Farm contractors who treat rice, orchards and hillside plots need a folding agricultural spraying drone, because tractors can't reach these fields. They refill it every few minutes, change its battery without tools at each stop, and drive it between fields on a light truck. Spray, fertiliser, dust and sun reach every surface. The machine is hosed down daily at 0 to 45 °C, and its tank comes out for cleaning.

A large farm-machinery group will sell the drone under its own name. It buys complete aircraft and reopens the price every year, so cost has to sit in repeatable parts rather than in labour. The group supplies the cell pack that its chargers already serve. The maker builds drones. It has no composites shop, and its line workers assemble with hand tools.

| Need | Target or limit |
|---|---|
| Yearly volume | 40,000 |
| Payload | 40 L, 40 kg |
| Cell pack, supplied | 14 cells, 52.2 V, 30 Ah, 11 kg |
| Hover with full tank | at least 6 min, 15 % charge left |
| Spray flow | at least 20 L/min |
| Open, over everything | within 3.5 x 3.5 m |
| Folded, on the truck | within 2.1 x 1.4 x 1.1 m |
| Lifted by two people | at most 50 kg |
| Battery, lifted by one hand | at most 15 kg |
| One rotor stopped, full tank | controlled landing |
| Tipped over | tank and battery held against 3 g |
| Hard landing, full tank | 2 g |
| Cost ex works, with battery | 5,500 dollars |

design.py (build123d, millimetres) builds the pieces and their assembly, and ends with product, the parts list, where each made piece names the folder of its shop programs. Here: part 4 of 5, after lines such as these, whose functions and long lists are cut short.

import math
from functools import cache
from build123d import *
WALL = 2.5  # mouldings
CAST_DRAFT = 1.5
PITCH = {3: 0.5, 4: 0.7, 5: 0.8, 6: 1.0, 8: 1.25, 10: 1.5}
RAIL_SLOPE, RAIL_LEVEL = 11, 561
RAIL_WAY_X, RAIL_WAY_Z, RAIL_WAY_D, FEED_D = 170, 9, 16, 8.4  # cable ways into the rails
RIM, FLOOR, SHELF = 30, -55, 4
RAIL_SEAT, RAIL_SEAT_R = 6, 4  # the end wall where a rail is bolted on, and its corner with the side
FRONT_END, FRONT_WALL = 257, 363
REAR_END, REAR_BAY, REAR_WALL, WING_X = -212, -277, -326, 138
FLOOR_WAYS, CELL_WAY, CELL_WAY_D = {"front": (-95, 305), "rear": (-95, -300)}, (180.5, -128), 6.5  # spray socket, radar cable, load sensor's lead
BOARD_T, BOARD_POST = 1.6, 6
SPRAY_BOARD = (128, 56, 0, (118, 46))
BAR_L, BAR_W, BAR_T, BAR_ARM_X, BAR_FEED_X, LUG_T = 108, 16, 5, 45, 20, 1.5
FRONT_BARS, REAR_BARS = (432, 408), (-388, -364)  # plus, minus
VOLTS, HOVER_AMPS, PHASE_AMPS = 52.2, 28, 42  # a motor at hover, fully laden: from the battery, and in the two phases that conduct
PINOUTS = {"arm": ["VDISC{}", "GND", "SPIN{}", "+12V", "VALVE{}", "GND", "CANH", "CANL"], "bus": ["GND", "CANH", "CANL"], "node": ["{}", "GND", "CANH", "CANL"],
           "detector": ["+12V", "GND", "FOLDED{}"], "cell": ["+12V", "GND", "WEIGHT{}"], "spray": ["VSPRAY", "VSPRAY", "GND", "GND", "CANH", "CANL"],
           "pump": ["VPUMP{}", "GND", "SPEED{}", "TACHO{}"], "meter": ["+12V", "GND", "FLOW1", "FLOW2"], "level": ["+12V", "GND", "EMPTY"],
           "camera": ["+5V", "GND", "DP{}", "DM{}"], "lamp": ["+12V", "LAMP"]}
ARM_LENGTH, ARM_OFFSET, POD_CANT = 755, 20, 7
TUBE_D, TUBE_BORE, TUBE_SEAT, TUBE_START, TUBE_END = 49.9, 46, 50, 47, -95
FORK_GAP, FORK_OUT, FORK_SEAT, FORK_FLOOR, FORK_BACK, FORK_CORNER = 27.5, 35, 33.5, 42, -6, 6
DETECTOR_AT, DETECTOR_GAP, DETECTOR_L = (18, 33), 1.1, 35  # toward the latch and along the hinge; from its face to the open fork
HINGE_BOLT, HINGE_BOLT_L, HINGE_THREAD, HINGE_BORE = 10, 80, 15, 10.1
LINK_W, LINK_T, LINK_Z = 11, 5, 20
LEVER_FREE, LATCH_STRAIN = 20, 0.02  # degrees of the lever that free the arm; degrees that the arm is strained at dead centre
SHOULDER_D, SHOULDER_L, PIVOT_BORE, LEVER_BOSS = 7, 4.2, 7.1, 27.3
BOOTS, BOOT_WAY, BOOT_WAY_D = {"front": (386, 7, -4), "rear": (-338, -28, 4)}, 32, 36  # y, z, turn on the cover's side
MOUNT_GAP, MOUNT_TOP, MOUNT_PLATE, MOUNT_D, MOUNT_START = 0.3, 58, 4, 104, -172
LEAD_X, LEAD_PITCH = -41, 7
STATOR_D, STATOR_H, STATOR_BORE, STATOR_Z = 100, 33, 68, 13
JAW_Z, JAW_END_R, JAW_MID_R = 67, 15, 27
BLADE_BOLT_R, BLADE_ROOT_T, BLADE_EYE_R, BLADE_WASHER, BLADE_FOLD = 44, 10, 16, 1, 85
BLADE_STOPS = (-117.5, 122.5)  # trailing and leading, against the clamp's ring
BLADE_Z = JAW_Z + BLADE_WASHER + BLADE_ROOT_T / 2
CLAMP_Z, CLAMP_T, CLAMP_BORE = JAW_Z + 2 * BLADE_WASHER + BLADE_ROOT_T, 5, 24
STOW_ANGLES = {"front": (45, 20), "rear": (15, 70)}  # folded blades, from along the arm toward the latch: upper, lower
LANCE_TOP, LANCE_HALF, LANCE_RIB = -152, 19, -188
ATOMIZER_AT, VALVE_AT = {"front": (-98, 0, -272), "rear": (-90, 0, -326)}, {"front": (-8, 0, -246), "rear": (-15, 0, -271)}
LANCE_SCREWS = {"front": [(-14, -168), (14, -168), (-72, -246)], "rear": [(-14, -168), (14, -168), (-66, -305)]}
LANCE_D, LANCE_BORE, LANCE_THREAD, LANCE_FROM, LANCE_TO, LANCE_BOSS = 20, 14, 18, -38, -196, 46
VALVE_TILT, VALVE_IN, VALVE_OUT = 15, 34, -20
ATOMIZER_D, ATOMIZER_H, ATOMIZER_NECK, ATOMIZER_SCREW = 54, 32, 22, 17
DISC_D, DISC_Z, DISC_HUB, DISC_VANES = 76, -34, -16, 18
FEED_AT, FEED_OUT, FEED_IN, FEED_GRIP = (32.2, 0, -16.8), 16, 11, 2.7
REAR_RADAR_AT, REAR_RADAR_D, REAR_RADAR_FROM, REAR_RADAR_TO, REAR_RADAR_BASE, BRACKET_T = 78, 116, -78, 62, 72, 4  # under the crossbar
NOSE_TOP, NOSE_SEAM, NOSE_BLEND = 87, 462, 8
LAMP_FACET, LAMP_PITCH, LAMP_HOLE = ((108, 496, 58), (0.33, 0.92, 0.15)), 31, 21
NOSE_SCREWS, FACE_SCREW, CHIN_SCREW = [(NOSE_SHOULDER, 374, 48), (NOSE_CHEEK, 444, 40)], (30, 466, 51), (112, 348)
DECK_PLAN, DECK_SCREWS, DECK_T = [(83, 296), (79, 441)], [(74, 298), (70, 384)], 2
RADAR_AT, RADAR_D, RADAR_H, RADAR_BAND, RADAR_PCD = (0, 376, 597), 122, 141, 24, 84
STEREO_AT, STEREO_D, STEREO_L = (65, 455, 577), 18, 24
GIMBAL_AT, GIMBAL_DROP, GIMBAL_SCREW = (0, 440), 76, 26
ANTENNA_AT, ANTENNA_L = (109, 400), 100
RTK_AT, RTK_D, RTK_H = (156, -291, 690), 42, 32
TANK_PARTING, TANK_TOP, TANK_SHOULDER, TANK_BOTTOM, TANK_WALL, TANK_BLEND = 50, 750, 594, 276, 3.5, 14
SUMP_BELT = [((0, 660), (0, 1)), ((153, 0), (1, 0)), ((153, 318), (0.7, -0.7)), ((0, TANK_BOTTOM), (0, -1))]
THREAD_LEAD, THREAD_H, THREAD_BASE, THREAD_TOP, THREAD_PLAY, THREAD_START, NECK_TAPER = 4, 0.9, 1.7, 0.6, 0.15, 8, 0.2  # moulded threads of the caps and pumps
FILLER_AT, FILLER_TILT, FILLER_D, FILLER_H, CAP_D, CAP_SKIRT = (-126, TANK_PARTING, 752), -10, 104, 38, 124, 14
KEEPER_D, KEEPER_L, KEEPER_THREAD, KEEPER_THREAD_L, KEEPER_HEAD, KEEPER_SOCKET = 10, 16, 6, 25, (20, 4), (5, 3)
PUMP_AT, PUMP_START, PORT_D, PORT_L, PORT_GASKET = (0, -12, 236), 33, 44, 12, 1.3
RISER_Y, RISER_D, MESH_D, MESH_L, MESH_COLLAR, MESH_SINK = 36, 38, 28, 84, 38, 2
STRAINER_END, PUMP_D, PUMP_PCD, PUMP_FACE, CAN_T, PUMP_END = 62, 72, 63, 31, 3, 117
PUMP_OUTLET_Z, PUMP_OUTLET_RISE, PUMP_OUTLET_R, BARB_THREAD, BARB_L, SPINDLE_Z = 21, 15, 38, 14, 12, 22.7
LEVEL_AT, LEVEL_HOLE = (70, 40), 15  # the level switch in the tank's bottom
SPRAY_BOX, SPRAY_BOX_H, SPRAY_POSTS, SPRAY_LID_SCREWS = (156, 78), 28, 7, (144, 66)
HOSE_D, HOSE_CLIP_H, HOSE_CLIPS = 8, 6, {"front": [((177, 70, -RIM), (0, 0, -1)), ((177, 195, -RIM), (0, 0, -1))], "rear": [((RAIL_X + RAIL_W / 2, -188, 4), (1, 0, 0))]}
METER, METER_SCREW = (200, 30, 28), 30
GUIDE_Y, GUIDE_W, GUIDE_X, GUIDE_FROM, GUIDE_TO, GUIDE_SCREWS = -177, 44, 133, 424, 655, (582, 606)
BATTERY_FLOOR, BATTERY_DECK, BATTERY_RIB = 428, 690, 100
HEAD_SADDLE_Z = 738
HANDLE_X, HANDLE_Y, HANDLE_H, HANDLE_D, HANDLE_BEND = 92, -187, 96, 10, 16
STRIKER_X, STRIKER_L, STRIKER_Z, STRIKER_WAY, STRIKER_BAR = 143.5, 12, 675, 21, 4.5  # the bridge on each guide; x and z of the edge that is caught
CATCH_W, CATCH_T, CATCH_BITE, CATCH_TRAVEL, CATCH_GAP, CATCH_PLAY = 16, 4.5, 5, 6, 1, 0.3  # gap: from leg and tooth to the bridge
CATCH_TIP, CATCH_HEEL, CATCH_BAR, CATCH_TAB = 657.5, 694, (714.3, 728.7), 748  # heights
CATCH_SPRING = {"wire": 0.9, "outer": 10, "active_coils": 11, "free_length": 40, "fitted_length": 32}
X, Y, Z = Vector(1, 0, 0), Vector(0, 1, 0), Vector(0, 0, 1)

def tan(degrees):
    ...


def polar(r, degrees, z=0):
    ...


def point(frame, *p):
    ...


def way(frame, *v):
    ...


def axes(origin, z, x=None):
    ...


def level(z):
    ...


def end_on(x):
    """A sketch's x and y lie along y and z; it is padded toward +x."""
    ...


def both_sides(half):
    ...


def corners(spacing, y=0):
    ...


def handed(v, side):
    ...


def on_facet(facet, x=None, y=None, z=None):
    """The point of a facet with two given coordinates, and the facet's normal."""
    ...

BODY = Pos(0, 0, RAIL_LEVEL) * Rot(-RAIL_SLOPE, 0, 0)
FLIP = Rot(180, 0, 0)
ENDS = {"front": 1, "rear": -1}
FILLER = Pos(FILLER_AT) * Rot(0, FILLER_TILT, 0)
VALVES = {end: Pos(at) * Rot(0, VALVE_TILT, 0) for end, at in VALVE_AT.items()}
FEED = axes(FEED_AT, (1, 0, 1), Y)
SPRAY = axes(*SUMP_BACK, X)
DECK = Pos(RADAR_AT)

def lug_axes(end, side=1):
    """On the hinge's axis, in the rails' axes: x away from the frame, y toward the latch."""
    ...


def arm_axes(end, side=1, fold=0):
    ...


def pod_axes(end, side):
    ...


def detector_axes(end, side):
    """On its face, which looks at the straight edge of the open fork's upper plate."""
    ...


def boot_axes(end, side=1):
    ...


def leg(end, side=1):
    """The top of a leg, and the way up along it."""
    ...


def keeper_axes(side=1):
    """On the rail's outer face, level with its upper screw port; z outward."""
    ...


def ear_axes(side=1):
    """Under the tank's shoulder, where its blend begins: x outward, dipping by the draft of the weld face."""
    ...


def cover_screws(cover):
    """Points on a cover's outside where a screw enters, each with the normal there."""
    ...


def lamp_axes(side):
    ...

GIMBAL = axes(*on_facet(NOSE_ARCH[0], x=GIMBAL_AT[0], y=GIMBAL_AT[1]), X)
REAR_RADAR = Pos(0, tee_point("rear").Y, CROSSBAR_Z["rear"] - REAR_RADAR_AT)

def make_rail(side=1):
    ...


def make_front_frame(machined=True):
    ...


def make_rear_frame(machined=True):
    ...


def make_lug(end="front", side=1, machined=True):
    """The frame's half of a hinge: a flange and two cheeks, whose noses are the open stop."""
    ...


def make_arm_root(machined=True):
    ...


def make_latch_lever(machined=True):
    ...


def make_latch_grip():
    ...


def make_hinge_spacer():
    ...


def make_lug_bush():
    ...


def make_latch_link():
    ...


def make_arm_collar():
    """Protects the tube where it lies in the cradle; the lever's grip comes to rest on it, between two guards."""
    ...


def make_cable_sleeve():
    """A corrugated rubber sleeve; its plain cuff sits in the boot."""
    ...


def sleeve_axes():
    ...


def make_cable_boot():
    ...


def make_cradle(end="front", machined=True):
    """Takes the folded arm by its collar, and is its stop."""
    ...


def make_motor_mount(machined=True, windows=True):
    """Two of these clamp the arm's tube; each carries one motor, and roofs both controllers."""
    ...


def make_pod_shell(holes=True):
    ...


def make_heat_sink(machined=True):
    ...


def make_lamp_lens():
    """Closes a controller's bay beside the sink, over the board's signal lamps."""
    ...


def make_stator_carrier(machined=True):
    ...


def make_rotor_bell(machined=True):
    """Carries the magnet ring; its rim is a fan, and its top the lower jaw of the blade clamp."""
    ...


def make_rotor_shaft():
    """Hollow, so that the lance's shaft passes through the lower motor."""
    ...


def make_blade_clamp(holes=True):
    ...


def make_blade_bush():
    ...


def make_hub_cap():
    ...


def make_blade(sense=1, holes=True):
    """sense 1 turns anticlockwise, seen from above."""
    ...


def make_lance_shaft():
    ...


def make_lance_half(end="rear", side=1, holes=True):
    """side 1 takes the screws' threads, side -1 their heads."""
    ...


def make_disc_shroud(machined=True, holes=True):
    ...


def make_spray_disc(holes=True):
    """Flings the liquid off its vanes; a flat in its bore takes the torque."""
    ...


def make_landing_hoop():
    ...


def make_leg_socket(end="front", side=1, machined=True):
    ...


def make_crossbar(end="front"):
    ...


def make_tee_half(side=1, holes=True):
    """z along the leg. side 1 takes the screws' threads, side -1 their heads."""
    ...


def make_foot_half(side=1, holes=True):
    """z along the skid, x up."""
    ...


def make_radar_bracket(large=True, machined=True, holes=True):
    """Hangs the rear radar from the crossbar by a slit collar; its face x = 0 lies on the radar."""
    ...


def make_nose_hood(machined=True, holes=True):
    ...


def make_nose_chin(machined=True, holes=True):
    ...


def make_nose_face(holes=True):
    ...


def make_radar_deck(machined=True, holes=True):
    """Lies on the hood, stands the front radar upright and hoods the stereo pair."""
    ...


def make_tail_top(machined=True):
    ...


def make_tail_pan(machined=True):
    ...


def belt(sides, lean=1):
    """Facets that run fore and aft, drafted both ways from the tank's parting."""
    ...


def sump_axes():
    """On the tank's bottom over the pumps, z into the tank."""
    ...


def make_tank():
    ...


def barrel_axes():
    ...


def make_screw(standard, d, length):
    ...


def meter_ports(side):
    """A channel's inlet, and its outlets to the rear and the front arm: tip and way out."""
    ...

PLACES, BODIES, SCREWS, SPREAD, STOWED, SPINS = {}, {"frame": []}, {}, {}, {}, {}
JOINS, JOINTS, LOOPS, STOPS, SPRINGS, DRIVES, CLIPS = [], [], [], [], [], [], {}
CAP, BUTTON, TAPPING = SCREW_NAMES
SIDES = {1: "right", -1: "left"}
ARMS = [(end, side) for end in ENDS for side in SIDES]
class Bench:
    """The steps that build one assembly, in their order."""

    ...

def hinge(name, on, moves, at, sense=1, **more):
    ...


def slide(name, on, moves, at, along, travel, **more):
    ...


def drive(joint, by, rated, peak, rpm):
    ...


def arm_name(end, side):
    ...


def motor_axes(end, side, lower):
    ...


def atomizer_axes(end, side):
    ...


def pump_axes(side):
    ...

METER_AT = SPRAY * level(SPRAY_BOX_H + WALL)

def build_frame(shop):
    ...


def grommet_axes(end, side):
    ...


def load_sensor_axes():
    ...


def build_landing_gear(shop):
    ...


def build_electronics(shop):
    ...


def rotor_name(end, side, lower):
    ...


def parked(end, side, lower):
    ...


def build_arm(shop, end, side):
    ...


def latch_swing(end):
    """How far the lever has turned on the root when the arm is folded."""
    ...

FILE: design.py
def build_blades(shop, end, side, lower):
    name, at = rotor_name(end, side, lower), motor_axes(end, side, lower)
    sense = side * ENDS[end] * (-1 if lower else 1)
    turn, fold = parked(end, side, lower)
    bolts = [at * Rot(0, 0, turn + 180 * k) * Pos(BLADE_BOLT_R, 0, 0) for k in (0, 1)]
    STOWED[name] = (270 - STOW_ANGLES[end][lower] * sense - turn) % 360
    SPINS[name] = side * ENDS[end]
    for k, bolt in zip((1, -1), bolts):
        body = f"{name} blade {1 + (k < 0)}"
        shop.fit("Blade bush", bolt * level(JAW_Z), body=name)
        washer = shop.fit("Blade washer", bolt * level(JAW_Z), body=name)
        blade = shop.fit("Blade CCW" if sense > 0 else "Blade CW", bolt * level(BLADE_Z) * Rot(0, 0, k * fold) * (FLIP if lower else Pos()), -Z if lower else Z, body=body)
        shop.fit("Blade washer", bolt * level(CLAMP_Z - BLADE_WASHER), body=name)
        hinge(body, name, body, bolt, range=sorted(stop * SPINS[name] - k * fold for stop in BLADE_STOPS), holds_by=[washer, blade])
        SPREAD[body], STOWED[body] = -k * fold, -k * (BLADE_FOLD + fold)
    clamp = shop.fit("Blade clamp", at * Rot(0, 0, turn), Z, 80, name)
    shop.screws(BUTTON, 8, 30, [bolt * level(CLAMP_Z + CLAMP_T) for bolt in bolts], name)
    if not lower:
        shop.fit("Hub cap", at, Z, 10, name, glue=clamp)


def build_lance(shop, end, side):
    name, pod, head = arm_name(end, side) + " atomizer", pod_axes(end, side), atomizer_axes(end, side)
    body = arm_name(end, side) + " arm"
    atomizer = Bench(name, body)
    motor, shaft = atomizer.copy("Atomizer motor", head), atomizer.copy("Atomizer shaft", head, name)
    atomizer.put([motor, shaft], Z, 0)
    atomizer.fit("Disc shroud", head, -Z, 50)
    atomizer.screws(BUTTON, 3, 8, [head * axes((0, k * ATOMIZER_SCREW, -WALL), -Z) for k in (1, -1)])
    atomizer.fit("Feed tube", head * FEED, Z, 20)
    atomizer.fit("Feed nut", head * FEED * level(-FEED_GRIP) * FLIP, Z, FEED_IN - 2)
    atomizer.fit("Spray disc", head, -Z, 30, name)
    atomizer.fit("Lock nut M5", head * level(DISC_Z) * FLIP, Z, 12, name)
    tube = f"Lance shaft-{ARMS.index((end, side)) + 1}"
    shop.fit(f"{end.title()} lance body", pod, Y, body=body, clamp=tube)
    valve = shop.fit("Solenoid valve", pod * VALVES[end], -Y, body=body)
    shop.take(atomizer, way(pod, -Y), 50)
    cover = shop.fit(f"{end.title()} lance cover", pod, -Y, body=body, clamp=tube)
    JOINS.extend([[cover, valve, "clamp"], [cover, motor, "clamp"]])
    shop.screws(TAPPING, 2.9, 32, [pod * axes((x, -LANCE_HALF, z), -Y) for x, z in LANCE_SCREWS[end]], body)
    hinge(name, body, name, head)
    drive(name, [motor, shaft], 0.1, 0.2, 12000)


def build_covers(shop):
    def boots(group, cover, end):
        for side in SIDES:
            at = BODY * boot_axes(end, side)
            sleeve = group.fit("Cable sleeve", at * sleeve_axes())
            JOINS.append([sleeve, group.fit("Cable boot", at, glue=cover), "glue"])

    def side_screws(cover):
        for at, normal in cover_screws(cover):
            shop.screws(BUTTON, 3, 6 if cover == "tail top" else 8, [BODY * axes(at, normal)])

    chin, hood, deck, pan, top = (Bench(name) for name in ("chin", "hood", "radar deck", "tail pan", "tail top"))
    boots(chin, chin.fit("Nose chin", BODY), "front")
    gimbal = BODY * GIMBAL
    tilt = gimbal * Pos(0, 15, -GIMBAL_DROP)
    camera = [chin.copy("Gimbal base", gimbal), chin.copy("Gimbal camera", tilt, "camera")]
    chin.put(camera, way(gimbal, -Z), 30)
    chin.screws(BUTTON, 4, 10, [gimbal * Pos(k * GIMBAL_SCREW, 0, WALL) for k in (1, -1)])
    hinge("camera tilt", "frame", "camera", tilt * end_on(0), range=[RAIL_SLOPE - 90, RAIL_SLOPE])
    drive("camera tilt", camera, 0.03, 0.06, 15)
    for x, y in both_sides([ANTENNA_AT]):
        chin.fit("Link antenna", BODY * Pos(x, y, FLOOR - WALL), -Z, 15)
        chin.fit("Antenna nut", BODY * Pos(x, y, FLOOR), Z, 12)
    shop.take(chin, way(BODY, Y), 130)
    shop.screws(BUTTON, 4, 8, [BODY * axes((x, y, FLOOR - WALL), -Z) for x, y in both_sides([CHIN_SCREW])])

    face = Bench("face")
    shell = face.fit("Nose face", BODY)
    for side in SIDES:
        at = lamp_axes(side)
        lamp = face.copy("Twin lamp", BODY * at)
        face.put([lamp] + [face.copy("Lamp glass", BODY * at * Pos(k * LAMP_PITCH / 2, 0, 0)) for k in (1, -1)], way(BODY * at, Z), 15)
        JOINS.append([lamp, shell, "glue"])  # lamps and cameras are bedded in sealant
    shop.take(face, way(BODY, Y), 50)
    shop.screws(TAPPING, 3.5, 16, [BODY * axes(handed(FACE_SCREW, side) - Y * 3.9, -Y) for side in SIDES])

    plate = deck.fit("Radar deck", DECK)
    deck.put([deck.copy("Front radar base", DECK), deck.copy("Front radar dome", DECK)], Z, 20)
    deck.screws(BUTTON, 4, 10, [DECK * axes(polar(RADAR_PCD / 2, 90 + 120 * k, -3), -Z) for k in range(3)])
    for side in SIDES:
        deck.fit("Stereo camera", axes(handed(STEREO_AT, side), Y), glue=plate)
    hood.fit("Nose hood", BODY)
    hood.take(deck, Z, 30)
    hood.screws(TAPPING, 2.9, 9.5, [BODY * Pos(x, y, NOSE_TOP + DECK_T) for x, y in both_sides(DECK_SCREWS)])
    shop.take(hood, way(BODY, 0, -tan(CAST_DRAFT), 1), 70)
    side_screws("nose")

    boots(pan, pan.fit("Tail pan", BODY), "rear")
    shop.take(pan, way(BODY, -Y), 110)
    side_screws("tail pan")
    top.fit("Tail top", BODY)
    for side in SIDES:
        top.fit("Positioning antenna", Pos(handed(RTK_AT, side)), Z, 15)
        top.fit("Turret nut", Pos(handed(RTK_AT, side)) * level(-WALL) * FLIP, Z, 12)
    shop.take(top, Z, 60)
    side_screws("tail top")


def build_pump(side):
    name, at = f"{SIDES[side]} pump", pump_axes(side)
    pump, wheel = Bench(name + " unit"), Bench(name + " impeller", name)
    can = pump.fit("Pump can", at)
    impeller = wheel.fit("Impeller", at)
    wheel.fit("Impeller magnet", at * level(35), Z, 20, glue=impeller)
    pump.take(wheel, way(at, -Z), 30)
    pump.fit("Pump spindle", at, -Z, 45, press=can)  # the volute's post keeps it in
    pump.fit("Pump seal", at * level(PUMP_FACE - 0.75), -Z, 25)
    pump.fit("Pump volute", at, -Z, 25)
    pump.fit("Port gasket", at * level(PORT_L - PORT_GASKET), -Z, 15)
    motor = [pump.copy("Pump motor", at), pump.copy("Pump rotor", at, name)]
    pump.put(motor, way(at, Z), 30)
    pump.screws(BUTTON, 3, 14, [at * axes(polar(PUMP_PCD / 2, 60 + 120 * k, PUMP_FACE - 4), -Z) for k in range(3)])
    hinge(name, "frame", name, at)
    drive(name, motor, 0.15, 0.3, 9000)
    return pump


def build_tank(shop):
    def screw_cap(piece, at, gasket, z, seat, vented=False):
        name = piece.lower()
        seal = unit_.fit(gasket, at * level(z), body=name)
        cap = Bench(name + " unit", name)
        shell = cap.fit(piece, at)
        if vented:
            cap.fit("Vent valve", at * level(FILLER_H + 2), -Z, 25, snap=shell)
            unit_.take(cap, way(at, Z), 16)
        else:
            unit_.put([shell], way(at, Z), 16)
        unit_.screwed_on(at)
        hinge(name, "frame", name, at, type="screw", pitch=THREAD_LEAD, range=[0, 720], comes_out=True, holds_by=[seal, seat])

    unit_ = Bench("tank unit")
    tank = unit_.fit("Tank", Pos())
    manifold = unit_.fit("Pump manifold", Pos(PUMP_AT), -Z, weld=tank)
    unit_.fit("Spray box", SPRAY, weld=tank)
    for side in SIDES:
        unit_.fit("Tank ear", ear_axes(side), -Z, weld=tank)  # hot-plate welded in a jig that holds the tank by its three seats
    grommet = unit_.fit("Level seal", sump_axes() * Pos(*LEVEL_AT), -Z, 20, snap=tank)
    unit_.fit("Level switch", sump_axes() * Pos(*LEVEL_AT), -Z, 20, snap=grommet)
    barrel = Pos(PUMP_AT) * barrel_axes()
    unit_.fit("Strainer", barrel, Z, MESH_L + 5)
    screw_cap("Strainer cap", barrel, "Port gasket", 0, manifold)
    for side in SIDES:
        unit_.take(build_pump(side), X * side, 12)
        unit_.screwed_on(pump_axes(side))
        unit_.fit("Hose barb", pump_axes(side) * axes((PUMP_OUTLET_R, 0, PUMP_OUTLET_Z), X), Z, BARB_THREAD + 1)
        guard = axes(point(pump_axes(side), Z * PUMP_END), X * side, Y * side)
        unit_.fit("Pump guard", guard)
        unit_.screws(BUTTON, 4, 10, [guard * Pos(0, k * 18, WALL) for k in (1, -1)])
    unit_.fit("Spray board", SPRAY * level(SPRAY_POSTS))
    unit_.screws(TAPPING, 2.5, 7, [SPRAY * Pos(x, y, SPRAY_POSTS + BOARD_T) for x, y in corners(SPRAY_BOARD[3])])
    lid = Bench("spray lid")
    lid.fit("Spray lid", SPRAY * level(SPRAY_BOX_H))
    lid.fit("Flowmeter", METER_AT)
    lid.screws(BUTTON, 3, 8, [SPRAY * axes((k * METER_SCREW, 0, SPRAY_BOX_H), -Z) for k in (1, -1)])
    unit_.take(lid, way(SPRAY, Z), 30)
    unit_.screws(TAPPING, 2.9, 9.5, [METER_AT * Pos(x, y, 0) for x, y in corners(SPRAY_LID_SCREWS)])
    screw_cap("Tank cap", FILLER, "Cap gasket", FILLER_H, tank, vented=True)
    shop.take(unit_, Z, 560)
    JOINS.extend([tank, f"Load pad-{k}", "rests"] for k in (1, 2, 3))
    for side in SIDES:
        shop.fit("Tank keeper", keeper_axes(side), Z, KEEPER_THREAD_L + KEEPER_L)  # with a nylon locking patch


def build_battery(shop):
    battery, head = Bench("battery", "battery"), Bench("battery head", "battery")
    case = battery.fit("Battery case", Pos())
    battery.fit("Cell pack", Pos(), Z, 270, glue=case)  # potted
    names = {side: f"{name} battery catch" for side, name in SIDES.items()}
    seats = {side: Vector(side * CATCH_SPRING["fitted_length"] / 2, GUIDE_Y, sum(CATCH_BAR) / 2) for side in SIDES}
    catches = {1: battery.fit("Battery catch", Pos(Y * GUIDE_Y), Z, 60, names[1])}
    spring = battery.fit("Catch spring", axes(seats[1], -X), Z, 10, names[1])
    catches[-1] = battery.fit("Battery catch", Pos(Y * GUIDE_Y) * Rot(0, 0, 180), X, 20, names[-1])
    shell = head.fit("Battery head", Pos())
    JOINS.append([shell, case, "weld"])
    head.fit("Battery handle", Pos(0, HANDLE_Y, HEAD_SADDLE_Z))
    head.screws(CAP, 5, 12, [axes((k * HANDLE_X, HANDLE_Y, HEAD_SADDLE_Z - 3), -Z) for k in (1, -1)])
    battery.take(head, Z, 60)
    shop.take(battery, Z, 340)  # the bridges push the teeth back, and they spring out when the pack is home
    slide("battery", "frame", "battery", (0, GUIDE_Y, BATTERY_FLOOR), Z, STRIKER_Z + STRIKER_BAR - BATTERY_FLOOR, comes_out=True,
          after={name: CATCH_TRAVEL for name in names.values()}, holds_by=[catches[1], "Battery guide-1"])
    STOPS.append({"joint": "battery", "at": 0, "between": [case, "Battery guide-1"]})
    for side, name in names.items():
        slide(name, "battery", name, seats[side], X * -side, CATCH_TRAVEL)
        STOPS.extend({"joint": name, "at": at, "between": [catches[side], shell]} for at in (0, CATCH_TRAVEL))
    SPRINGS.append({"copy": spring, "from": [names[1], seats[1]], "to": [names[-1], seats[-1]]})


@cache
def build_aircraft():
    shop = Bench("aircraft")
    build_frame(shop)
    build_landing_gear(shop)
    build_electronics(shop)
    for end, side in ARMS:
        build_arm(shop, end, side)
        build_blades(shop, end, side, True)
        build_lance(shop, end, side)
    build_covers(shop)
    build_tank(shop)
    for end, side in ARMS:
        build_blades(shop, end, side, False)
    build_battery(shop)
    for joint in JOINTS:  # the blades are stowed before an arm folds, the front arms fold first, and the lever leads
        if joint["name"].endswith(("fold", "latch", "link")):
            joint["after"] = {**STOWED, **(folded("front") if joint["name"].startswith("rear") else {})}
        if joint["name"].endswith("fold"):
            joint["after"][joint["name"].replace("fold", "latch")] = LEVER_FREE
    return shop.steps


def folded(end):
    return {f"{arm_name(end, side)} latch": latch_swing(end) for side in SIDES}


def show():
    sprays = {d["joint"]: 2880 for d in DRIVES if d["joint"].endswith(("atomizer", "pump"))}
    return [{"move": {**SPREAD, **{name: 180 * sense for name, sense in SPINS.items()}}, "seconds": 1},
            {"move": {**sprays, **{name: 1440 * sense for name, sense in SPINS.items()}, "camera tilt": -60}, "seconds": 3, "steady": True},
            {"move": {name: angle + 1800 * SPINS.get(name, 0) for name, angle in STOWED.items()}, "seconds": 1},
            {"move": folded("front"), "seconds": 1}, {"move": folded("rear"), "seconds": 1}]


def copies(piece, part):
    return [at * part for at in PLACES[piece]]


def screw_copies(piece):
    return copies(piece, make_screw(*SCREWS[piece]))


# ---------------------------------------------------------------- wiring and hoses
# Rails. VBAT, 52.2 V, 225 A at hover: cell pack (its fuse and power switch cut all drives) > battery connector > rear bars > two AWG4 in the rails > front bars.
# +12V, 5 A: a converter on each hub and on the avionics board; 1 A on the spray board and on each controller. +5V and +3V3: regulators behind these.
# Rotor motors: a controller board each; AWG10 from the bars and CAN in the arm's harness, three AWG10 to the stator.
# Atomizers (4 A fuse, speed pulse) and valves (low-side switch): the hub at their end, through the arm's harness.
# Arm detectors, load sensors: hub inputs. Rear radar, battery data: power board. Gimbal: distribution board.
# Pumps (4 A fuse, speed pulse, tacho), flowmeter, level switch: spray board, fed through the socket in the front frame.
# Front radar, stereo cameras, lamps, link and positioning antennas: avionics board.
BUS_PAIR = [None, *PINOUTS["bus"][1:]]  # beside a power return the bus has no earth wire, which would share the motors' current
FREE_LENGTHS = {
    "left feed": [285, 474, 270], "right feed": [262, 474, 248], "hub link": [880], "front right detector": [130], "front left detector": [130],
    "rear right detector": [135], "rear left detector": [135], "front load sensor": [200], "right load sensor": [345], "left load sensor": [345],
    "battery data": [115], "rear radar": [105, 155, 135, 190], "spray socket": [110],
    "front right arm": [84, 83, 70, 865, 135, 150, 75, 155, 80, 70, 80, 65], "front right lower rotor": [105], "front right upper rotor": [120],
    "front right hose": [325, 130, 1200], "front right feed hose": [64], "front left arm": [84, 83, 70, 865, 135, 150, 75, 155, 80, 70, 80, 65],
    "front left lower rotor": [105], "front left upper rotor": [120], "front left hose": [325, 130, 1200], "front left feed hose": [64],
    "rear right arm": [95, 95, 70, 860, 135, 150, 95, 175, 80, 70, 80, 65], "rear right lower rotor": [105], "rear right upper rotor": [120],
    "rear right hose": [365, 1100], "rear right feed hose": [82], "rear left arm": [95, 95, 70, 860, 135, 150, 95, 175, 80, 70, 80, 65],
    "rear left lower rotor": [105], "rear left upper rotor": [120], "rear left hose": [365, 1100], "rear left feed hose": [82], "avionics": [175],
    "gimbal": [130], "front radar": [165], "right stereo camera": [130], "right lamp": [90], "right link antenna": [265],
    "right positioning antenna": [945], "left stereo camera": [130], "left lamp": [90], "left link antenna": [165],
    "left positioning antenna": [935], "flowmeter": [120], "level switch": [255], "right pump": [160], "right pump hose": [76], "left pump": [160],
    "left pump hose": [76], "spray lead": [175, 180, 185],
}


def colour(net):
    return {"GND": "black", "CANH": "yellow", "CANL": "green"}.get(net, "red" if net[0] in "+V" and "VALVE" not in net else "white")


def pinout(kind, fill=""):
    return [net.format(fill) for net in PINOUTS[kind]]


def plug(board, ref, **more):
    return {"board": board, "ref": ref, **more}


def terminal(copy, by, frame, at, out, row=None, **more):
    return {"on": copy, "by": by, "at": point(frame, at), "out": way(frame, out).normalized(), **({"row": way(frame, row)} if row else {}), **more}


def station(frame, at, along, **how):
    return {**how, "at": point(frame, at), "along": way(frame, along).normalized()}


def led(frame, *points, side=1):
    return [point(frame, handed(p, side)) for p in points]


def harness(name, after, ends, runs, holds=None, **cores):
    """Each stretch from one end or hold to the next gets its free length."""
    lengths = iter(FREE_LENGTHS.get(name, []))
    for run in runs:
        via = run["via"]
        run["via"] = [item for stop in via[:-1] for item in ([stop, next(lengths, 0)] if isinstance(stop, str) else [stop])] + via[-1:]
    return {"name": name, "after": after, "ends": ends, "holds": holds or {}, "runs": runs, **cores}


def lead(name, after, a, via, b, nets, size, amps, holds=None, cover="twisted"):
    wires = [[net, f"a.{k}", f"b.{k}", f"{size} silicone {colour(net)}", amps if k < 3 else 0.02] for k, net in enumerate(nets, 1) if net]
    return harness(name, after, {"a": a, "b": b}, [{"via": ["a", *via, "b"], "cover": cover}], holds, wires=wires)


def cable(name, after, a, via, b, kind, d, holds=None):
    return harness(name, after, {"a": a, "b": b}, [{"via": ["a", *via, "b"]}], holds, cables=[{"kind": kind, "d": d, "from": "a", "to": "b"}])


HUBS = {"front": ("Distribution board-1", FRONT_BARS, FRONT_WALL, FRONT_END), "rear": ("Power board-1", REAR_BARS, REAR_WALL, REAR_END)}
BAR_FACE = RIM - SHELF - BOARD_POST - BOARD_T - BAR_T


def bar_ring(end, pole, x, out, **more):
    return terminal(f"Bus bar-{1 + pole + 2 * (end == 'rear')}", "ring M5", BODY, (x, HUBS[end][1][pole], BAR_FACE), out, -Z, **more)


def wall_way(end, x, z=0):
    """From the tub through the cross wall."""
    return led(BODY, *[(x, HUBS[end][2] - ENDS[end] * y, z) for y in (14, 2)])


def through_rail(side, z):
    """From the rear tub to the front one."""
    return led(BODY, (135, -300, z), (165, -275, z), (RAIL_WAY_X, REAR_END, z), (RAIL_WAY_X, FRONT_END - 40, z), (RAIL_WAY_X, FRONT_END + RAIL_SEAT + 4, z), (158, 295, z), side=side)


def down_the_arm(end, side, y, z):
    """The hose lies on the hinge's side of the tube, beside the cables."""
    return led(arm_axes(end, side), *[(x, ARM_OFFSET + y, z) for x in (FORK_FLOOR + 4, 200, 450)])


def arm_harness(end, side):
    name, number, k = arm_name(end, side), ARMS.index((end, side)) + 1, 1 + (side < 0)
    pod, boot, valve, hung = pod_axes(end, side), BODY * boot_axes(end, side), pod_axes(end, side) * VALVES[end], f"Lock nut M10-{number}"
    nets, top = pinout("arm", k), Vector(ATOMIZER_AT[end]) + Z * 5.5
    ends = {"plus": bar_ring(end, 0, side * BAR_ARM_X, (side, 0, -0.3), after=hung), "minus": bar_ring(end, 1, side * BAR_ARM_X, (side, 0, -0.3), after=hung),
            "hub": plug(HUBS[end][0], f"J{2 + k}", after=hung),
            "valve": terminal(f"Solenoid valve-{number}", "JST PH 2", valve, (-41, 0, 16), -X, Y, after=f"@{name} atomizer"),
            "atomizer": terminal(f"Atomizer motor-{number}", "JST XH 3", pod, top, Z, Y, after=f"@{name} atomizer")}
    holds = {"root": station(boot, (BOOT_WAY + 8, 0, -28), Z), "pod": station(pod, (TUBE_END - 15, 0, 6), X),
             **{key: station(pod, (-5, 0, z), -Z, by="glue", on=f"Lance shaft-{number}") for key, z in (("seal", LANCE_FROM - 6), ("lance", LANCE_TO + 6))}}
    sleeve = led(boot, (BOOT_WAY - 2, 0, 4)) + led(boot * sleeve_axes(), (0, 0, -4), (0, 0, 40))
    runs = [{"via": [start, "root"]} for start in ("plus", "minus", "hub")]
    runs += [{"via": ["root", *sleeve, *down_the_arm(end, side, 0, 6), "pod"], "cover": "sleeve"},
             {"via": ["pod", point(pod, -35, 0, -6), "seal", "lance"], "cover": "sleeve"},
             {"via": ["lance", point(pod, -16, 4, LANCE_TO - 7), *led(valve, (-42, 4, 32), (-53, 2, 24)), "valve"]},
             {"via": ["lance", point(pod, -16, -4, LANCE_TO - 7), point(valve, -44, -4, 33), point(pod, top + (10, 0, 26)), "atomizer"]}]
    wires = [[nets[pin - 1], f"hub.{pin}", to, f"AWG24 silicone {colour(nets[pin - 1])}", amps]
             for pin, to, amps in ((1, "atomizer.1", 2.3), (2, "atomizer.2", 2.3), (3, "atomizer.3", 0.02), (4, "valve.1", 0.25), (5, "valve.2", 0.25))]
    for j, at in enumerate((pod * FLIP, pod), 1):
        board = f"Controller board-{2 * number - 2 + j}"
        ends.update({f"feed{j}": plug(board, "J1", out=way(at, 0.8, -0.6, 0)), f"bus{j}": plug(board, "J3", keyed="either fits")})
        runs += [{"via": ["pod", *led(at, (-90, 10, 0), (-76, 22, 0)), f"feed{j}"]},
                 {"via": ["pod", *led(at, (-92, 14, 10), (-86, 26, 14), (-94, 34, 15)), f"bus{j}"], "cover": "twisted"}]
        wires += [["VBAT", "plus.1", f"feed{j}.1", "AWG10 silicone red", HOVER_AMPS], ["GND", "minus.1", f"feed{j}.2", "AWG10 silicone black", HOVER_AMPS]]
        wires += [[net, f"hub.{5 + pin}", f"bus{j}.{pin}", f"AWG26 silicone {colour(net)}", 0.05] for pin, net in enumerate(BUS_PAIR, 1) if net]
    return harness(name + " arm", f"@{name} controller 2", ends, runs, holds, wires=wires)


def motor_leads(end, side, lower):
    number, at = 2 * ARMS.index((end, side)) + 2 - lower, pod_axes(end, side) * (FLIP if lower else Pos())
    ends = {"board": plug(f"Controller board-{number}", "J2", out=way(at, 0.5, -0.85, 0)),
            "stator": terminal(f"Stator-{number}", "lead", at, (LEAD_X, 0, MOUNT_TOP + STATOR_Z - 5), -Z, Y, pitch=LEAD_PITCH)}
    return harness(rotor_name(end, side, lower), f"@{arm_name(end, side)} controller 2", ends, [{"via": ["board", *led(at, (-49, 21, 3), (LEAD_X, 4, 26)), "stator"]}],
                   wires=[[phase, f"board.{k}", f"stator.{k}", "AWG10 silicone black", round(PHASE_AMPS * math.sqrt(2 / 3))] for k, phase in enumerate("UVW", 1)])


def hoses(end, side):
    name, number, pod = arm_name(end, side), ARMS.index((end, side)) + 1, pod_axes(end, side)
    valve, ties = f"Solenoid valve-{number}", {f"clip{k}": station(at, Z * HOSE_CLIP_H, X, by=clip) for k, (clip, at) in enumerate(CLIPS[end, side])}
    rise = [(158, -106, 352), (176, -70, 430), (179, 0, 510)] if end == "front" else [(170, -128, 335), (191, -140, 430), (191, -146, 550)]
    round_the_hinge = led(BODY * lug_axes(end, side), (-18, -30, 0), (-16, 4, 0), (0, 22, 0)) if end == "front" else led(arm_axes(end, side), (11, -7, 0))
    via = [*led(Pos(), *rise, side=side), *ties, *round_the_hinge, *down_the_arm(end, side, -12, 0), *led(pod, (-40, 0, 0), (-8, 0, -12), (2, 0, LANCE_FROM), (2, 0, LANCE_TO))]
    return [cable(name + " hose", "@tank unit", terminal("Flowmeter-1", "fitting", METER_AT, *meter_ports(side)[1 + (end == "front")]), via,
                  terminal(valve, "fitting", pod * VALVES[end], Z * VALVE_IN, Z, after=valve), "black PU hose", HOSE_D, ties),
            cable(name + " feed hose", f"@{name} atomizer", terminal(valve, "fitting", pod * VALVES[end], Z * VALVE_OUT, -Z), [],
                  terminal(f"Feed tube-{number}", "fitting", atomizer_axes(end, side) * FEED, Z * FEED_OUT, Z), "clear PU hose", HOSE_D)]

def frame_wiring():
    front, rear, done, found = HUBS["front"][0], HUBS["rear"][0], "Avionics board-1", []
    for pole, (net, side) in enumerate((("VBAT", -1), ("GND", 1))):
        x = side * BAR_FEED_X
        ends = {end: bar_ring(end, pole, x, (0, -ahead, -0.4), mm2=25, fitted_in_place=True) for end, ahead in ENDS.items()}
        bushes = {end + "_bush": station(grommet_axes(end, side), Z * 3, Z * ahead, by=f"Grommet-{ARMS.index((end, side)) + 1}") for end, ahead in ENDS.items()}
        rail = through_rail(side, -RAIL_WAY_Z)
        via = ["rear", wall_way("rear", x)[1], point(BODY, side * 60, -296, -RAIL_WAY_Z), *rail[:2], "rear_bush", "front_bush", rail[-1],
               point(BODY, side * 70, 312, -RAIL_WAY_Z), *wall_way("front", x), "front"]
        found.append(harness(f"{SIDES[side]} feed", done, ends, [{"via": via}], bushes, wires=[[net, "rear.1", "front.1", f"AWG4 silicone {colour(net)}", 4 * HOVER_AMPS + 8]]))
    found.append(lead("hub link", done, plug(rear, "J7"), [*wall_way("rear", 80)[::-1], *through_rail(1, RAIL_WAY_Z), *wall_way("front", 80)], plug(front, "J7"), BUS_PAIR, "AWG26", 0.05))
    for number, (end, side) in enumerate(ARMS, 1):
        k, round_bay = 1 + (side < 0), led(BODY, (152, -282, 22), (125, -302, 18), side=side) * (end == "rear")
        found.append(lead(arm_name(end, side) + " detector", done, terminal(f"Arm detector-{number}", "lead", BODY * detector_axes(end, side), Z * -DETECTOR_L, -Z, X),
                          round_bay + wall_way(end, side * 89, 4), plug(HUBS[end][0], f"J{4 + k}"), pinout("detector", k), "AWG26", 0.02))
    cells = load_sensor_axes()
    found.append(lead("front load sensor", done, terminal("Load sensor-1", "lead", cells[0], (0, 9, 5), Y, X), [point(BODY, 5, 278, 22), *wall_way("front", 78, -4)],
                      plug(front, "J8", keyed="label"), pinout("cell", 1), "AWG26", 0.02))
    for k, side in enumerate(SIDES, 1):
        via = led(BODY, (*CELL_WAY, RIM + 2), (*CELL_WAY, RIM - 8), (176, -160, 12), side=side) + through_rail(side, RAIL_WAY_Z + 3)[2::-1] + wall_way("rear", side * 78, -4)
        found.append(lead(f"{SIDES[side]} load sensor", done, terminal(f"Load sensor-{k + 1}", "lead", cells[k], (-13, 0, 16), -X, Y), via,
                          plug(rear, f"J{7 + k}", fitted_in_place=True, keyed="label"), pinout("cell", k), "AWG26", 0.02))
    found.append(lead("battery data", done, terminal("Battery connector-1", "lead", BODY, (48, -334, RIM + 3), X, Y), [*led(BODY, (62, -324, 35), (70, -308, 20)), *wall_way("rear", 79, 5)],
                      plug(rear, "J11", keyed="label"), PINOUTS["bus"], "AWG26", 0.05))
    top, up = leg("rear", -1)
    ties = {f"tie{k}": station(Pos(top), up * -drop + up.cross(X.cross(up)).normalized() * 15, -up, tie="Landing hoop-2") for k, drop in enumerate((130, 260))}
    ties["gland"] = station(BODY, (*FLOOR_WAYS["rear"], FLOOR - 6), -Z, by="Cable gland-1")
    found.append(lead("rear radar", done, plug(rear, "J10", fitted_in_place=True), [*wall_way("rear", -82, -5)[::-1], "gland", "tie0", "tie1", point(REAR_RADAR, -178, 34, 70), point(REAR_RADAR, -172, 10, 12)],
                      terminal("Rear radar base-1", "lead", REAR_RADAR, X * (REAR_RADAR_FROM - 62), -X, Y), pinout("node", "+12V"), "AWG22", 1.5, ties, "sleeve"))
    ends = {"hub": plug(front, "J10"), "socket": terminal("Spray socket-1", "lead", BODY, (*FLOOR_WAYS["front"], FLOOR + 9), Z, X)}
    found.append(harness("spray socket", done, ends, [{"via": ["hub", *wall_way("front", -80, -6)[::-1], "socket"]}],
                         wires=[[net, f"hub.{k}", f"socket.{pin}", f"AWG22 silicone {colour(net)}", 3.1 if pin < 3 else 0.05]
                                for k, (net, pin) in enumerate(zip(PINOUTS["spray"], (1, 1, 2, 2, 3, 4)), 1)]))
    return found


def nose_wiring():
    hub, board = HUBS["front"][0], "Avionics board-1"
    found = [lead("avionics", board, plug(hub, "J9"), [*wall_way("front", 84, -5)[::-1], *led(BODY, (84, 340, 25), (78, 362, 58))], plug(board, "J1"), pinout("node", "VNOSE"), "AWG22", 0.9),
             lead("gimbal", board, plug(hub, "J11", keyed="label"), led(BODY, (-45, 402, -8), (-12, 432, -12)), terminal("Gimbal base-1", "lead", BODY * GIMBAL, (0, 0, 0), Z, X),
                  pinout("node", "+12V"), "AWG26", 0.4),
             lead("front radar", "@face", plug(board, "J2"), led(BODY, (50, 345, 56), (15, 325, 52), (0, 352, 66)), terminal("Front radar base-1", "lead", DECK, (0, 0, 0), -Z, X),
                  pinout("node", "+12V"), "AWG24", 1.5)]
    for k, side in enumerate(SIDES, 1):
        name = SIDES[side]
        over_shelf = led(BODY, (104, 420, -22), (92, 454, 5), (88, 458, 30), side=side) + led(BODY, (50, 447, 48), (-20, 440, 48)) * (side > 0)
        found += [lead(name + " stereo camera", "@face", plug(board, f"J{2 + k}"), led(BODY, (85, 395, 56), (105, 405, 62), (80, 412, 72), (STEREO_AT[0], 409, NOSE_TOP), side=side),
                       terminal(f"Stereo camera-{k}", "lead", Pos(handed(STEREO_AT, side)), Y * -STEREO_L, -Y, X), pinout("camera", k), "AWG26", 0.2),
                  lead(name + " lamp", "@face", plug(board, f"J{4 + k}"), led(BODY, (75, 445, 60), side=side),
                       terminal(f"Twin lamp-{k}", "lead", BODY * lamp_axes(side), (side * LAMP_PITCH / 2, 0, -7), -Z, X), PINOUTS["lamp"], "AWG26", 0.5),
                  cable(name + " link antenna", "@chin", terminal(f"Link antenna-{k}", "lead", BODY, handed((*ANTENNA_AT, FLOOR - WALL + 9), side), Z), over_shelf,
                        plug(board, f"J{8 + k}", keyed="label", exit=way(BODY, side, 1, 0)), "coax", 1.4),
                  cable(name + " positioning antenna", board, terminal(f"Positioning antenna-{k}", "lead", Pos(handed(RTK_AT, side)), Z * -7, -Z),
                        led(BODY, (145, -306, 22), (105, -305, 14), (110, -290, 10), side=side) + through_rail(side, RAIL_WAY_Z - 3)[1:] + led(BODY, (90, 325, 22), (45, 355, 42), side=side),
                        plug(board, f"J{6 + k}", keyed="label", exit=way(BODY, -Y)), "coax", 1.4)]
    return found


def tank_wiring():
    board, done, notch = "Spray board-1", "Spray board-1", SPRAY_BOX[0] / 2
    found = [lead("flowmeter", done, plug(board, "J4"), led(SPRAY, (notch, 4, 23), (96, 22, 24), (90, 40, 38)), terminal("Flowmeter-1", "lead", METER_AT, (84, METER[1] / 2, 14), Y, X),
                  PINOUTS["meter"], "AWG26", 0.15, cover="sleeve"),
             lead("level switch", done, plug(board, "J5"), [*led(SPRAY, (notch, 0, 23), (102, -25, 15)), *led(sump_axes(), (100, -30, -3), (96, 22, -4), (80, 42, -26))],
                  terminal("Level switch-1", "lead", sump_axes(), (*LEVEL_AT, -10), -Z, X), PINOUTS["level"], "AWG26", 0.02, cover="sleeve")]
    for k, side in enumerate(SIDES, 1):
        pump = pump_axes(side)
        found += [lead(f"{SIDES[side]} pump", done, plug(board, f"J{1 + k}"), led(SPRAY, (notch, -4, 22), (104, -14, 20), side=side),
                       terminal(f"Pump motor-{k}", "lead", pump, (33, 0, 90), X, Z), pinout("pump", k), "AWG22", 2.9, cover="sleeve"),
                  cable(f"{SIDES[side]} pump hose", "@spray lid", terminal(f"Hose barb-{k}", "fitting", pump, (PUMP_OUTLET_R + BARB_L, 0, PUMP_OUTLET_Z), X), [],
                        terminal("Flowmeter-1", "fitting", METER_AT, *meter_ports(side)[0]), "black PU hose", HOSE_D)]
    flank = belt(SUMP_BELT)[2:4]
    clips = {f"clip{k}": station(Pos(), handed(on_facet(flank[y < TANK_PARTING], y=y, z=340)[0] + X * 3, -1), Y, by="tape", on="Tank-1") for k, y in enumerate((-30, 140))}
    found.append(lead("spray lead", done, plug(board, "J1"), [*led(SPRAY, (-60, 3, 22), (-notch, 3, 22), (-135, 3, 14)), *clips, Vector(-135, 235, 345)],
                      terminal("Spray socket-1", "M12 power", BODY, (*FLOOR_WAYS["front"], FLOOR - 14), -Z, X, after="@tank unit"), pinout("node", "VSPRAY"), "AWG20", 6.2, clips, "sleeve"))
    return found


def harnesses():
    arms = [found for end, side in ARMS for found in (arm_harness(end, side), motor_leads(end, side, True), motor_leads(end, side, False), *hoses(end, side))]
    return frame_wiring() + arms + nose_wiring() + tank_wiring()


# ---------------------------------------------------------------- pieces
def thread(male, d, start, along, length, pitch=None):
    return {"male": male, "d": d, "pitch": pitch or PITCH[d], "from": Vector(start), "to": Vector(start) + along * length}


def made(folder, material, finish, **more):
    return {"folder": folder, "material": material, "finish": finish, **more}


def bought(name, finish=None, grams=None, **more):
    return {key: value for key, value in {"bought": name, "finish": finish, "grams": grams, **more}.items() if value}


BLACK_PLASTIC = "#202123 plastic"
BLACK_PAINT = "#222326 paint"
GREY_PLASTIC = "#9a9ea4 plastic"
ANODISED = "#26282c anodised"
ROTOR_MOTOR = "frameless outrunner motor, stator 100 x 33 with 42-pole magnet ring, 48 KV, 52 V 4000 W"
LOAD_CELL = "button load cell 50 kg with 26 mm swivel pad and amplifier, 12 V, output 0 to 3 V"
ATOMIZER_MOTOR = "sealed brushless motor 54 x 32 with driver, 52 V 120 W, 12000 rpm"
PUMP_MOTOR = "sealed brushless motor 66 x 83 with driver and magnet coupling, 52 V 150 W, 9000 rpm"
FRONT_RADAR = "rotary phased-array radar, upright, 12 V 18 W"
TAIL_RADAR = "rotary phased-array radar, lying, 12 V 18 W"
TWIN_LAMP = "sealed twin LED spotlight 12 V 6 W"
GIMBAL_UNIT = "camera gimbal with brushless tilt motor and stereo pair, 12 V 5 W"
PIECES = {
    "Front frame": made("front_frame", "aluminium A380", BLACK_PAINT),
    "Rear frame": made("rear_frame", "aluminium A380", BLACK_PAINT),
    "Side rail right": made("side_rail_right", "aluminium 6063-T6", ANODISED),
    "Side rail left": made("side_rail_left", "aluminium 6063-T6", ANODISED),
    "Front hinge lug": made("front_hinge_lug", "aluminium A380", BLACK_PAINT),
    "Rear hinge lug right": made("rear_hinge_lug_right", "aluminium A380", BLACK_PAINT),
    "Rear hinge lug left": made("rear_hinge_lug_left", "aluminium A380", BLACK_PAINT),
    "Arm root": made("arm_root", "aluminium A380", BLACK_PAINT),
    "Latch lever": made("latch_lever", "aluminium A380", BLACK_PAINT),
    "Latch grip": made("latch_grip", "rubber EPDM", "black rubber"),
    "Latch link": made("latch_link", "stainless steel 304", "blackened steel"),
    "Hinge spacer": made("hinge_spacer", "stainless steel 303", "stainless steel"),
    "Lug bush": made("lug_bush", "stainless steel 303", "stainless steel"),
    "Arm collar": made("arm_collar", "PA6-GF30", BLACK_PLASTIC),
    "Cable sleeve": made("cable_sleeve", "rubber EPDM", "black rubber"),
    "Cable boot": made("cable_boot", "ASA", "#55585c plastic"),
    "Front arm cradle": made("front_arm_cradle", "PA6-GF30", BLACK_PLASTIC),
    "Rear arm cradle": made("rear_arm_cradle", "PA6-GF30", BLACK_PLASTIC),
    "Motor mount": made("motor_mount", "aluminium A380", BLACK_PAINT),
    "Pod shell": made("pod_shell", "PA6-GF30", "#2c2d30 plastic"),
    "Heat sink": made("heat_sink", "aluminium A380", BLACK_PAINT),
    "Lamp lens": made("lamp_lens", "PC", "clear"),
    "Stator carrier": made("stator_carrier", "aluminium A380", "aluminium"),
    "Rotor bell": made("rotor_bell", "aluminium A380", BLACK_PAINT),
    "Rotor shaft": made("rotor_shaft", "stainless steel 303", "stainless steel"),
    "Blade clamp": made("blade_clamp", "aluminium A380", BLACK_PAINT),
    "Blade bush": made("blade_bush", "stainless steel 303", "stainless steel"),
    "Hub cap": made("hub_cap", "PA6-GF30", BLACK_PLASTIC),
    "Blade CCW": made("blade_ccw", "PA6-GF30", "#eceef0 plastic"),
    "Blade CW": made("blade_cw", "PA6-GF30", "#eceef0 plastic"),
    "Lance shaft": made("lance_shaft", "aluminium 7075-T6", ANODISED, threads=[thread(True, LANCE_THREAD, Z * LANCE_FROM, -Z, 11, 1)]),
    "Front lance body": made("front_lance_body", "PA6-GF30", BLACK_PLASTIC),
    "Front lance cover": made("front_lance_cover", "PA6-GF30", BLACK_PLASTIC),
    "Rear lance body": made("rear_lance_body", "PA6-GF30", BLACK_PLASTIC),
    "Rear lance cover": made("rear_lance_cover", "PA6-GF30", BLACK_PLASTIC),
    "Disc shroud": made("disc_shroud", "PA6-GF30", BLACK_PLASTIC),
    "Spray disc": made("spray_disc", "PPS-GF40", BLACK_PLASTIC),
    "Landing hoop": made("landing_hoop", "aluminium 6061-T6", BLACK_PAINT),
    "Front crossbar": made("front_crossbar", "aluminium 6061-T6", BLACK_PAINT),
    "Rear crossbar": made("rear_crossbar", "aluminium 6061-T6", BLACK_PAINT),
    "Front leg socket right": made("front_leg_socket_right", "aluminium A380", BLACK_PAINT),
    "Front leg socket left": made("front_leg_socket_left", "aluminium A380", BLACK_PAINT),
    "Rear leg socket right": made("rear_leg_socket_right", "aluminium A380", BLACK_PAINT),
    "Rear leg socket left": made("rear_leg_socket_left", "aluminium A380", BLACK_PAINT),
    "Tee clamp base": made("tee_clamp_base", "PA6-GF30", BLACK_PLASTIC),
    "Tee clamp cap": made("tee_clamp_cap", "PA6-GF30", BLACK_PLASTIC),
    "Foot base": made("foot_base", "PA6-GF30", BLACK_PLASTIC),
    "Foot cap": made("foot_cap", "PA6-GF30", BLACK_PLASTIC),
    "Radar bracket": made("radar_bracket", "PA6-GF30", BLACK_PLASTIC),
    "Radar stay": made("radar_stay", "PA6-GF30", BLACK_PLASTIC),
    "Nose hood": made("nose_hood", "ASA", GREY_PLASTIC),
    "Nose chin": made("nose_chin", "ASA", GREY_PLASTIC),
    "Nose face": made("nose_face", "ASA", GREY_PLASTIC),
    "Radar deck": made("radar_deck", "ASA", GREY_PLASTIC),
    "Tail top": made("tail_top", "ASA", GREY_PLASTIC),
    "Tail pan": made("tail_pan", "ASA", GREY_PLASTIC),
    "Tank": made("tank", "HDPE", "#e4e4e2 plastic"),
    "Tank ear": made("tank_ear", "HDPE", BLACK_PLASTIC),
    "Tank keeper": made("tank_keeper", "stainless steel 304", "blackened steel",
                        threads=[thread(True, KEEPER_THREAD, Z * -KEEPER_THREAD_L, Z, KEEPER_THREAD_L - PITCH[KEEPER_THREAD])]),
    "Tank cap": made("tank_cap", "PP", "#35342f plastic"),
    "Pump manifold": made("pump_manifold", "HDPE", BLACK_PLASTIC),
    "Strainer cap": made("strainer_cap", "PP", BLACK_PLASTIC),
    "Pump volute": made("pump_volute", "PP", BLACK_PLASTIC),
    "Pump can": made("pump_can", "PPS-GF40", BLACK_PLASTIC),
    "Impeller": made("impeller", "PPS-GF40", BLACK_PLASTIC),
    "Pump guard": made("pump_guard", "PA6-GF30", BLACK_PLASTIC),
    "Spray box": made("spray_box", "HDPE", BLACK_PLASTIC),
    "Spray lid": made("spray_lid", "PA6-GF30", BLACK_PLASTIC),
    "Battery guide": made("battery_guide", "PA6-GF30", BLACK_PLASTIC),
    "Battery case": made("battery_case", "PC-ABS V0", "#2c2d30 plastic"),
    "Battery head": made("battery_head", "PC-ABS V0", "#4b4f54 plastic"),
    "Battery handle": made("battery_handle", "aluminium 6061-T4", BLACK_PAINT),
    "Battery catch": made("battery_catch", "PA6-GF30", BLACK_PLASTIC),
    "Catch spring": made("catch_spring", "stainless steel 304", "stainless steel"),
    "Bus bar": made("bus_bar", "copper", "tin"),
    "Distribution board": made("distribution_board", "FR4", "green plastic"),
    "Power board": made("power_board", "FR4", "green plastic"),
    "Avionics board": made("avionics_board", "FR4", "green plastic"),
    "Spray board": made("spray_board", "FR4", "green plastic"),
    "Controller board": made("controller_board", "FR4", "green plastic"),
    "Arm tube": bought("carbon fibre tube 50 x 46 x 613, ground and drilled", "#2b2b2d plastic", 280),
    "Stator": bought(ROTOR_MOTOR, "copper", 760),
    "Magnet ring": bought(ROTOR_MOTOR, "blackened steel", 410),
    "Bearing outer ring": bought("BEARING 6805"),
    "Bearing inner ring": bought("BEARING 6805"),
    "Circlip": bought("shaft circlip DIN 471 25 x 1.2", "blackened steel", 2, material="spring steel", flexible=True),
    "Blade washer": bought("PTFE washer 12.2 x 29 x 1", "white plastic", 1.2, material="PTFE"),
    "Friction plate": bought("acetal friction washer 10.2 x 23 x 0.5", "black plastic", 0.3, material="acetal (POM)"),
    "Thermal pad": bought("insulating thermal pad 100 x 44 x 0.5", "grey rubber", 5, material="silicone"),
    "Hinge bolt": bought("low-head fitted bolt 10 x 80 with short M10 thread, A4-80", "stainless steel", 56,
                         threads=[thread(True, HINGE_BOLT, Z * (HINGE_THREAD - HINGE_BOLT_L), -Z, HINGE_THREAD)]),
    "Lock nut M10": bought("ISO7040 M10", "stainless steel"),
    "Lock nut M5": bought("ISO7040 M5", "stainless steel"),
    "Lance nut": bought("thin nut M18 x 1, 24 across flats", "stainless steel", 9, threads=[thread(False, LANCE_THREAD, (0, 0, 0), Z, 5, 1)]),
    "Detector nut": bought("thin nut M8 x 1, 13 across flats", "nickel", 3, threads=[thread(False, 8, (0, 0, 0), Z, 4, 1)]),
    "Antenna nut": bought("ISO4035 M8", "stainless steel"),
    "Shoulder screw": bought("low-head shoulder screw 7 x 4.2, M5, stainless", "stainless steel", 3.5, threads=[thread(True, 5, Z * -SHOULDER_L, -Z, LINK_T)]),
    "Eccentric bush": bought("eccentric bush 7 x 4.2 with hexagon, bore 5.1, throw 0.5", "stainless steel", 2.5),
    "Arm detector": bought("inductive proximity sensor M8 x 35, flush, range 2 mm on all metals (factor 1), 12 V, NPN open collector", "black paint", 9,
                           threads=[thread(True, 8, (0, 0, 0), -Z, DETECTOR_L, 1)]),
    "Solenoid valve": bought("solenoid valve 12 V 3 W, normally closed, 8 mm barbs", "black plastic", 75),
    "Atomizer motor": bought(ATOMIZER_MOTOR, "black paint", 170, threads=[thread(False, 3, Y * k * ATOMIZER_SCREW, Z, 8) for k in SIDES]),
    "Atomizer shaft": bought(ATOMIZER_MOTOR, "stainless steel", 25, threads=[thread(True, 5, Z * (DISC_Z + 0.5), -Z, 8.5)]),
    "Feed tube": bought("bulkhead hose nozzle M6, for 8 x 6 hose", "stainless steel", 6, threads=[thread(True, 6, (0, 0, 0), -Z, FEED_IN)]),
    "Feed nut": bought("ISO4035 M6", "stainless steel"),
    "Hose barb": bought("hose barb with M8 x 1 taper thread, for 8 x 6 hose", "stainless steel", 6, threads=[thread(True, 8, (0, 0, 0), -Z, BARB_THREAD, 1)]),
    "Front radar base": bought(FRONT_RADAR, "#35373a plastic", 330, threads=[thread(False, 4, polar(RADAR_PCD / 2, 90 + 120 * k), Z, 9) for k in range(3)]),
    "Front radar dome": bought(FRONT_RADAR, GREY_PLASTIC, 220),
    "Rear radar base": bought(TAIL_RADAR, "black plastic", 300, threads=[thread(False, 4, (REAR_RADAR_FROM, k * 46, 0), X, 8) for k in SIDES]),
    "Rear radar dome": bought(TAIL_RADAR, "#7d8187 plastic", 220),
    "Stereo camera": bought("sealed barrel camera 18 x 24, 90 x 106 degrees, 5 V", "black plastic", 12),
    "Twin lamp": bought(TWIN_LAMP, "#45474a plastic", 22),
    "Lamp glass": bought(TWIN_LAMP, "chrome", 1),
    "Gimbal base": bought(GIMBAL_UNIT, "#35373a plastic", 120, threads=[thread(False, 4, X * k * GIMBAL_SCREW, -Z, 10) for k in SIDES]),
    "Gimbal camera": bought(GIMBAL_UNIT, "#55585c plastic", 45),
    "Link antenna": bought("rod antenna 2.4 and 5.8 GHz, M8 stud", "black plastic", 14, threads=[thread(True, 8, (0, 0, 0), Z, 9)]),
    "Positioning antenna": bought("helical GNSS RTK antenna 42 x 32, M12 x 1 stud", GREY_PLASTIC, 25, threads=[thread(True, 12, (0, 0, 0), -Z, 7, 1)]),
    "Turret nut": bought("thin nut M12 x 1, 17 across flats", "nickel", 4, threads=[thread(False, 12, (0, 0, 0), Z, 4, 1)]),
    "Load sensor": bought(LOAD_CELL, "aluminium", 45),
    "Load pad": bought(LOAD_CELL, "stainless steel", 19),
    "Grommet": bought("push-in cable bush 16 x 8.4 x 8, EPDM", "black rubber", 1.4, material="rubber EPDM"),
    "Wall grommet": bought("open grommet 28 x 25 for a 3 mm wall, EPDM", "black rubber", 1, material="rubber EPDM"),
    "Rail grommet": bought("open grommet 6.5 x 4.5 for a 2 mm wall, EPDM", "black rubber", 0.1, material="rubber EPDM"),
    "Hose clip": bought("adhesive nylon hose clip 8 mm", "black plastic", 0.9, material="PA6"),
    "Cable gland": bought("cable gland M12 x 1.5, for 3 to 6.5 mm", "black plastic", 3, threads=[thread(True, 12, (0, 0, 0), Z, 9, 1.5)]),
    "Spray socket": bought("M12 power panel socket, 4 poles, 63 V 12 A, with leads", "nickel", 14, threads=[thread(True, 12, (0, 0, 0), Z, 9, 1.5)]),
    "Level switch": bought("optical liquid level sensor 12 V, NPN, push-in 10 mm with barb", "black plastic", 6),
    "Level seal": bought("tank grommet for a 15 hole, bore 9.6, FKM", "black rubber", 2, material="rubber FKM"),
    "Vent valve": bought("umbrella valve 17 mm, FKM", "black rubber", 0.4, material="rubber FKM"),
    "Strainer": bought("strainer 28 x 84, 50 mesh stainless, with collar", "stainless steel", 12),
    "Port gasket": bought("flat gasket 45.8 x 35 x 1.6 FKM", "black rubber", 1.2, material="rubber FKM"),
    "Cap gasket": bought("flat gasket 105.8 x 95 x 2.3 FKM", "black rubber", 5, material="rubber FKM"),
    "Pump motor": bought(PUMP_MOTOR, "black paint", 330, threads=[*[thread(False, 3, polar(PUMP_PCD / 2, 60 + 120 * k, PUMP_FACE + CAN_T), Z, 11) for k in range(3)],
                         *[thread(False, 4, polar(18, a + k * PUMP_OUTLET_RISE, PUMP_END), -Z, 10) for a in (90, 270) for k in SIDES]]),
    "Pump rotor": bought(PUMP_MOTOR, "steel", 130),
    "Pump spindle": bought("ceramic pump spindle 4 x 31 with thrust head", "white plastic", 2),
    "Impeller magnet": bought(PUMP_MOTOR, "black plastic", 28),
    "Pump seal": bought("ORING 52x2", material="rubber FKM"),
    "Flowmeter": bought("two-channel electromagnetic flowmeter 12 V, 12 L/min a channel", "black plastic", 210, threads=[thread(False, 3, X * k * METER_SCREW, Z, 8) for k in SIDES]),
    "Battery connector": bought("blade battery connector 60 V 300 A, with signal blades", "black plastic", 190,
                                threads=[thread(False, 5, (0, y, RIM - SHELF - BOARD_POST - BOARD_T), Z, 12) for y in REAR_BARS]),
    "Cell pack": bought("lithium pouch cell pack 14S, 52.22 V 30 Ah, with protection board, fuse, thermistors and power switch", "black plastic", 11000),
}

if __name__ == "__main__":
    order = build_aircraft()
    assembly = Compound(children=[
        *copies("Front frame", make_front_frame()),  # Front frame
        *copies("Rear frame", make_rear_frame()),  # Rear frame
        *copies("Side rail right", make_rail(1)),  # Side rail right
        *copies("Side rail left", make_rail(-1)),  # Side rail left
        *copies("Front hinge lug", make_lug("front")),  # Front hinge lug
        *copies("Rear hinge lug right", make_lug("rear", 1)),  # Rear hinge lug right
        *copies("Rear hinge lug left", make_lug("rear", -1)),  # Rear hinge lug left
        *copies("Arm root", make_arm_root()),  # Arm root
        *copies("Latch lever", make_latch_lever()),  # Latch lever
        *copies("Latch grip", make_latch_grip()),  # Latch grip
        *copies("Latch link", make_latch_link()),  # Latch link
        *copies("Hinge spacer", make_hinge_spacer()),  # Hinge spacer
        *copies("Lug bush", make_lug_bush()),  # Lug bush
        *copies("Arm collar", make_arm_collar()),  # Arm collar
        *copies("Cable sleeve", make_cable_sleeve()),  # Cable sleeve
        *copies("Cable boot", make_cable_boot()),  # Cable boot
        *copies("Front arm cradle", make_cradle("front")),  # Front arm cradle
        *copies("Rear arm cradle", make_cradle("rear")),  # Rear arm cradle
        *copies("Motor mount", make_motor_mount()),  # Motor mount
        *copies("Pod shell", make_pod_shell()),  # Pod shell
        *copies("Heat sink", make_heat_sink()),  # Heat sink
        *copies("Lamp lens", make_lamp_lens()),  # Lamp lens
        *copies("Stator carrier", make_stator_carrier()),  # Stator carrier
        *copies("Rotor bell", make_rotor_bell()),  # Rotor bell
        *copies("Rotor shaft", make_rotor_shaft()),  # Rotor shaft
        *copies("Blade clamp", make_blade_clamp()),  # Blade clamp
        *copies("Blade bush", make_blade_bush()),  # Blade bush
        *copies("Hub cap", make_hub_cap()),  # Hub cap
        *copies("Blade CCW", make_blade(1)),  # Blade CCW
        *copies("Blade CW", make_blade(-1)),  # Blade CW
        *copies("Lance shaft", make_lance_shaft()),  # Lance shaft
        *copies("Front lance body", make_lance_half("front", 1)),  # Front lance body
        *copies("Front lance cover", make_lance_half("front", -1)),  # Front lance cover
        *copies("Rear lance body", make_lance_half("rear", 1)),  # Rear lance body
        *copies("Rear lance cover", make_lance_half("rear", -1)),  # Rear lance cover
        *copies("Disc shroud", make_disc_shroud()),  # Disc shroud
        *copies("Spray disc", make_spray_disc()),  # Spray disc
        *copies("Landing hoop", make_landing_hoop()),  # Landing hoop
        *copies("Front crossbar", make_crossbar("front")),  # Front crossbar
        *copies("Rear crossbar", make_crossbar("rear")),  # Rear crossbar
        *copies("Front leg socket right", make_leg_socket("front", 1)),  # Front leg socket right
        *copies("Front leg socket left", make_leg_socket("front", -1)),  # Front leg socket left
        *copies("Rear leg socket right", make_leg_socket("rear", 1)),  # Rear leg socket right
        *copies("Rear leg socket left", make_leg_socket("rear", -1)),  # Rear leg socket left
        *copies("Tee clamp base", make_tee_half(1)),  # Tee clamp base
        *copies("Tee clamp cap", make_tee_half(-1)),  # Tee clamp cap
        *copies("Foot base", make_foot_half(1)),  # Foot base
        *copies("Foot cap", make_foot_half(-1)),  # Foot cap
        *copies("Radar bracket", make_radar_bracket(True)),  # Radar bracket
        *copies("Radar stay", make_radar_bracket(False)),  # Radar stay
        *copies("Nose hood", make_nose_hood()),  # Nose hood
        *copies("Nose chin", make_nose_chin()),  # Nose chin
        *copies("Nose face", make_nose_face()),  # Nose face
        *copies("Radar deck", make_radar_deck()),  # Radar deck
        *copies("Tail top", make_tail_top()),  # Tail top
        *copies("Tail pan", make_tail_pan()),  # Tail pan
        *copies("Tank", make_tank()),  # Tank
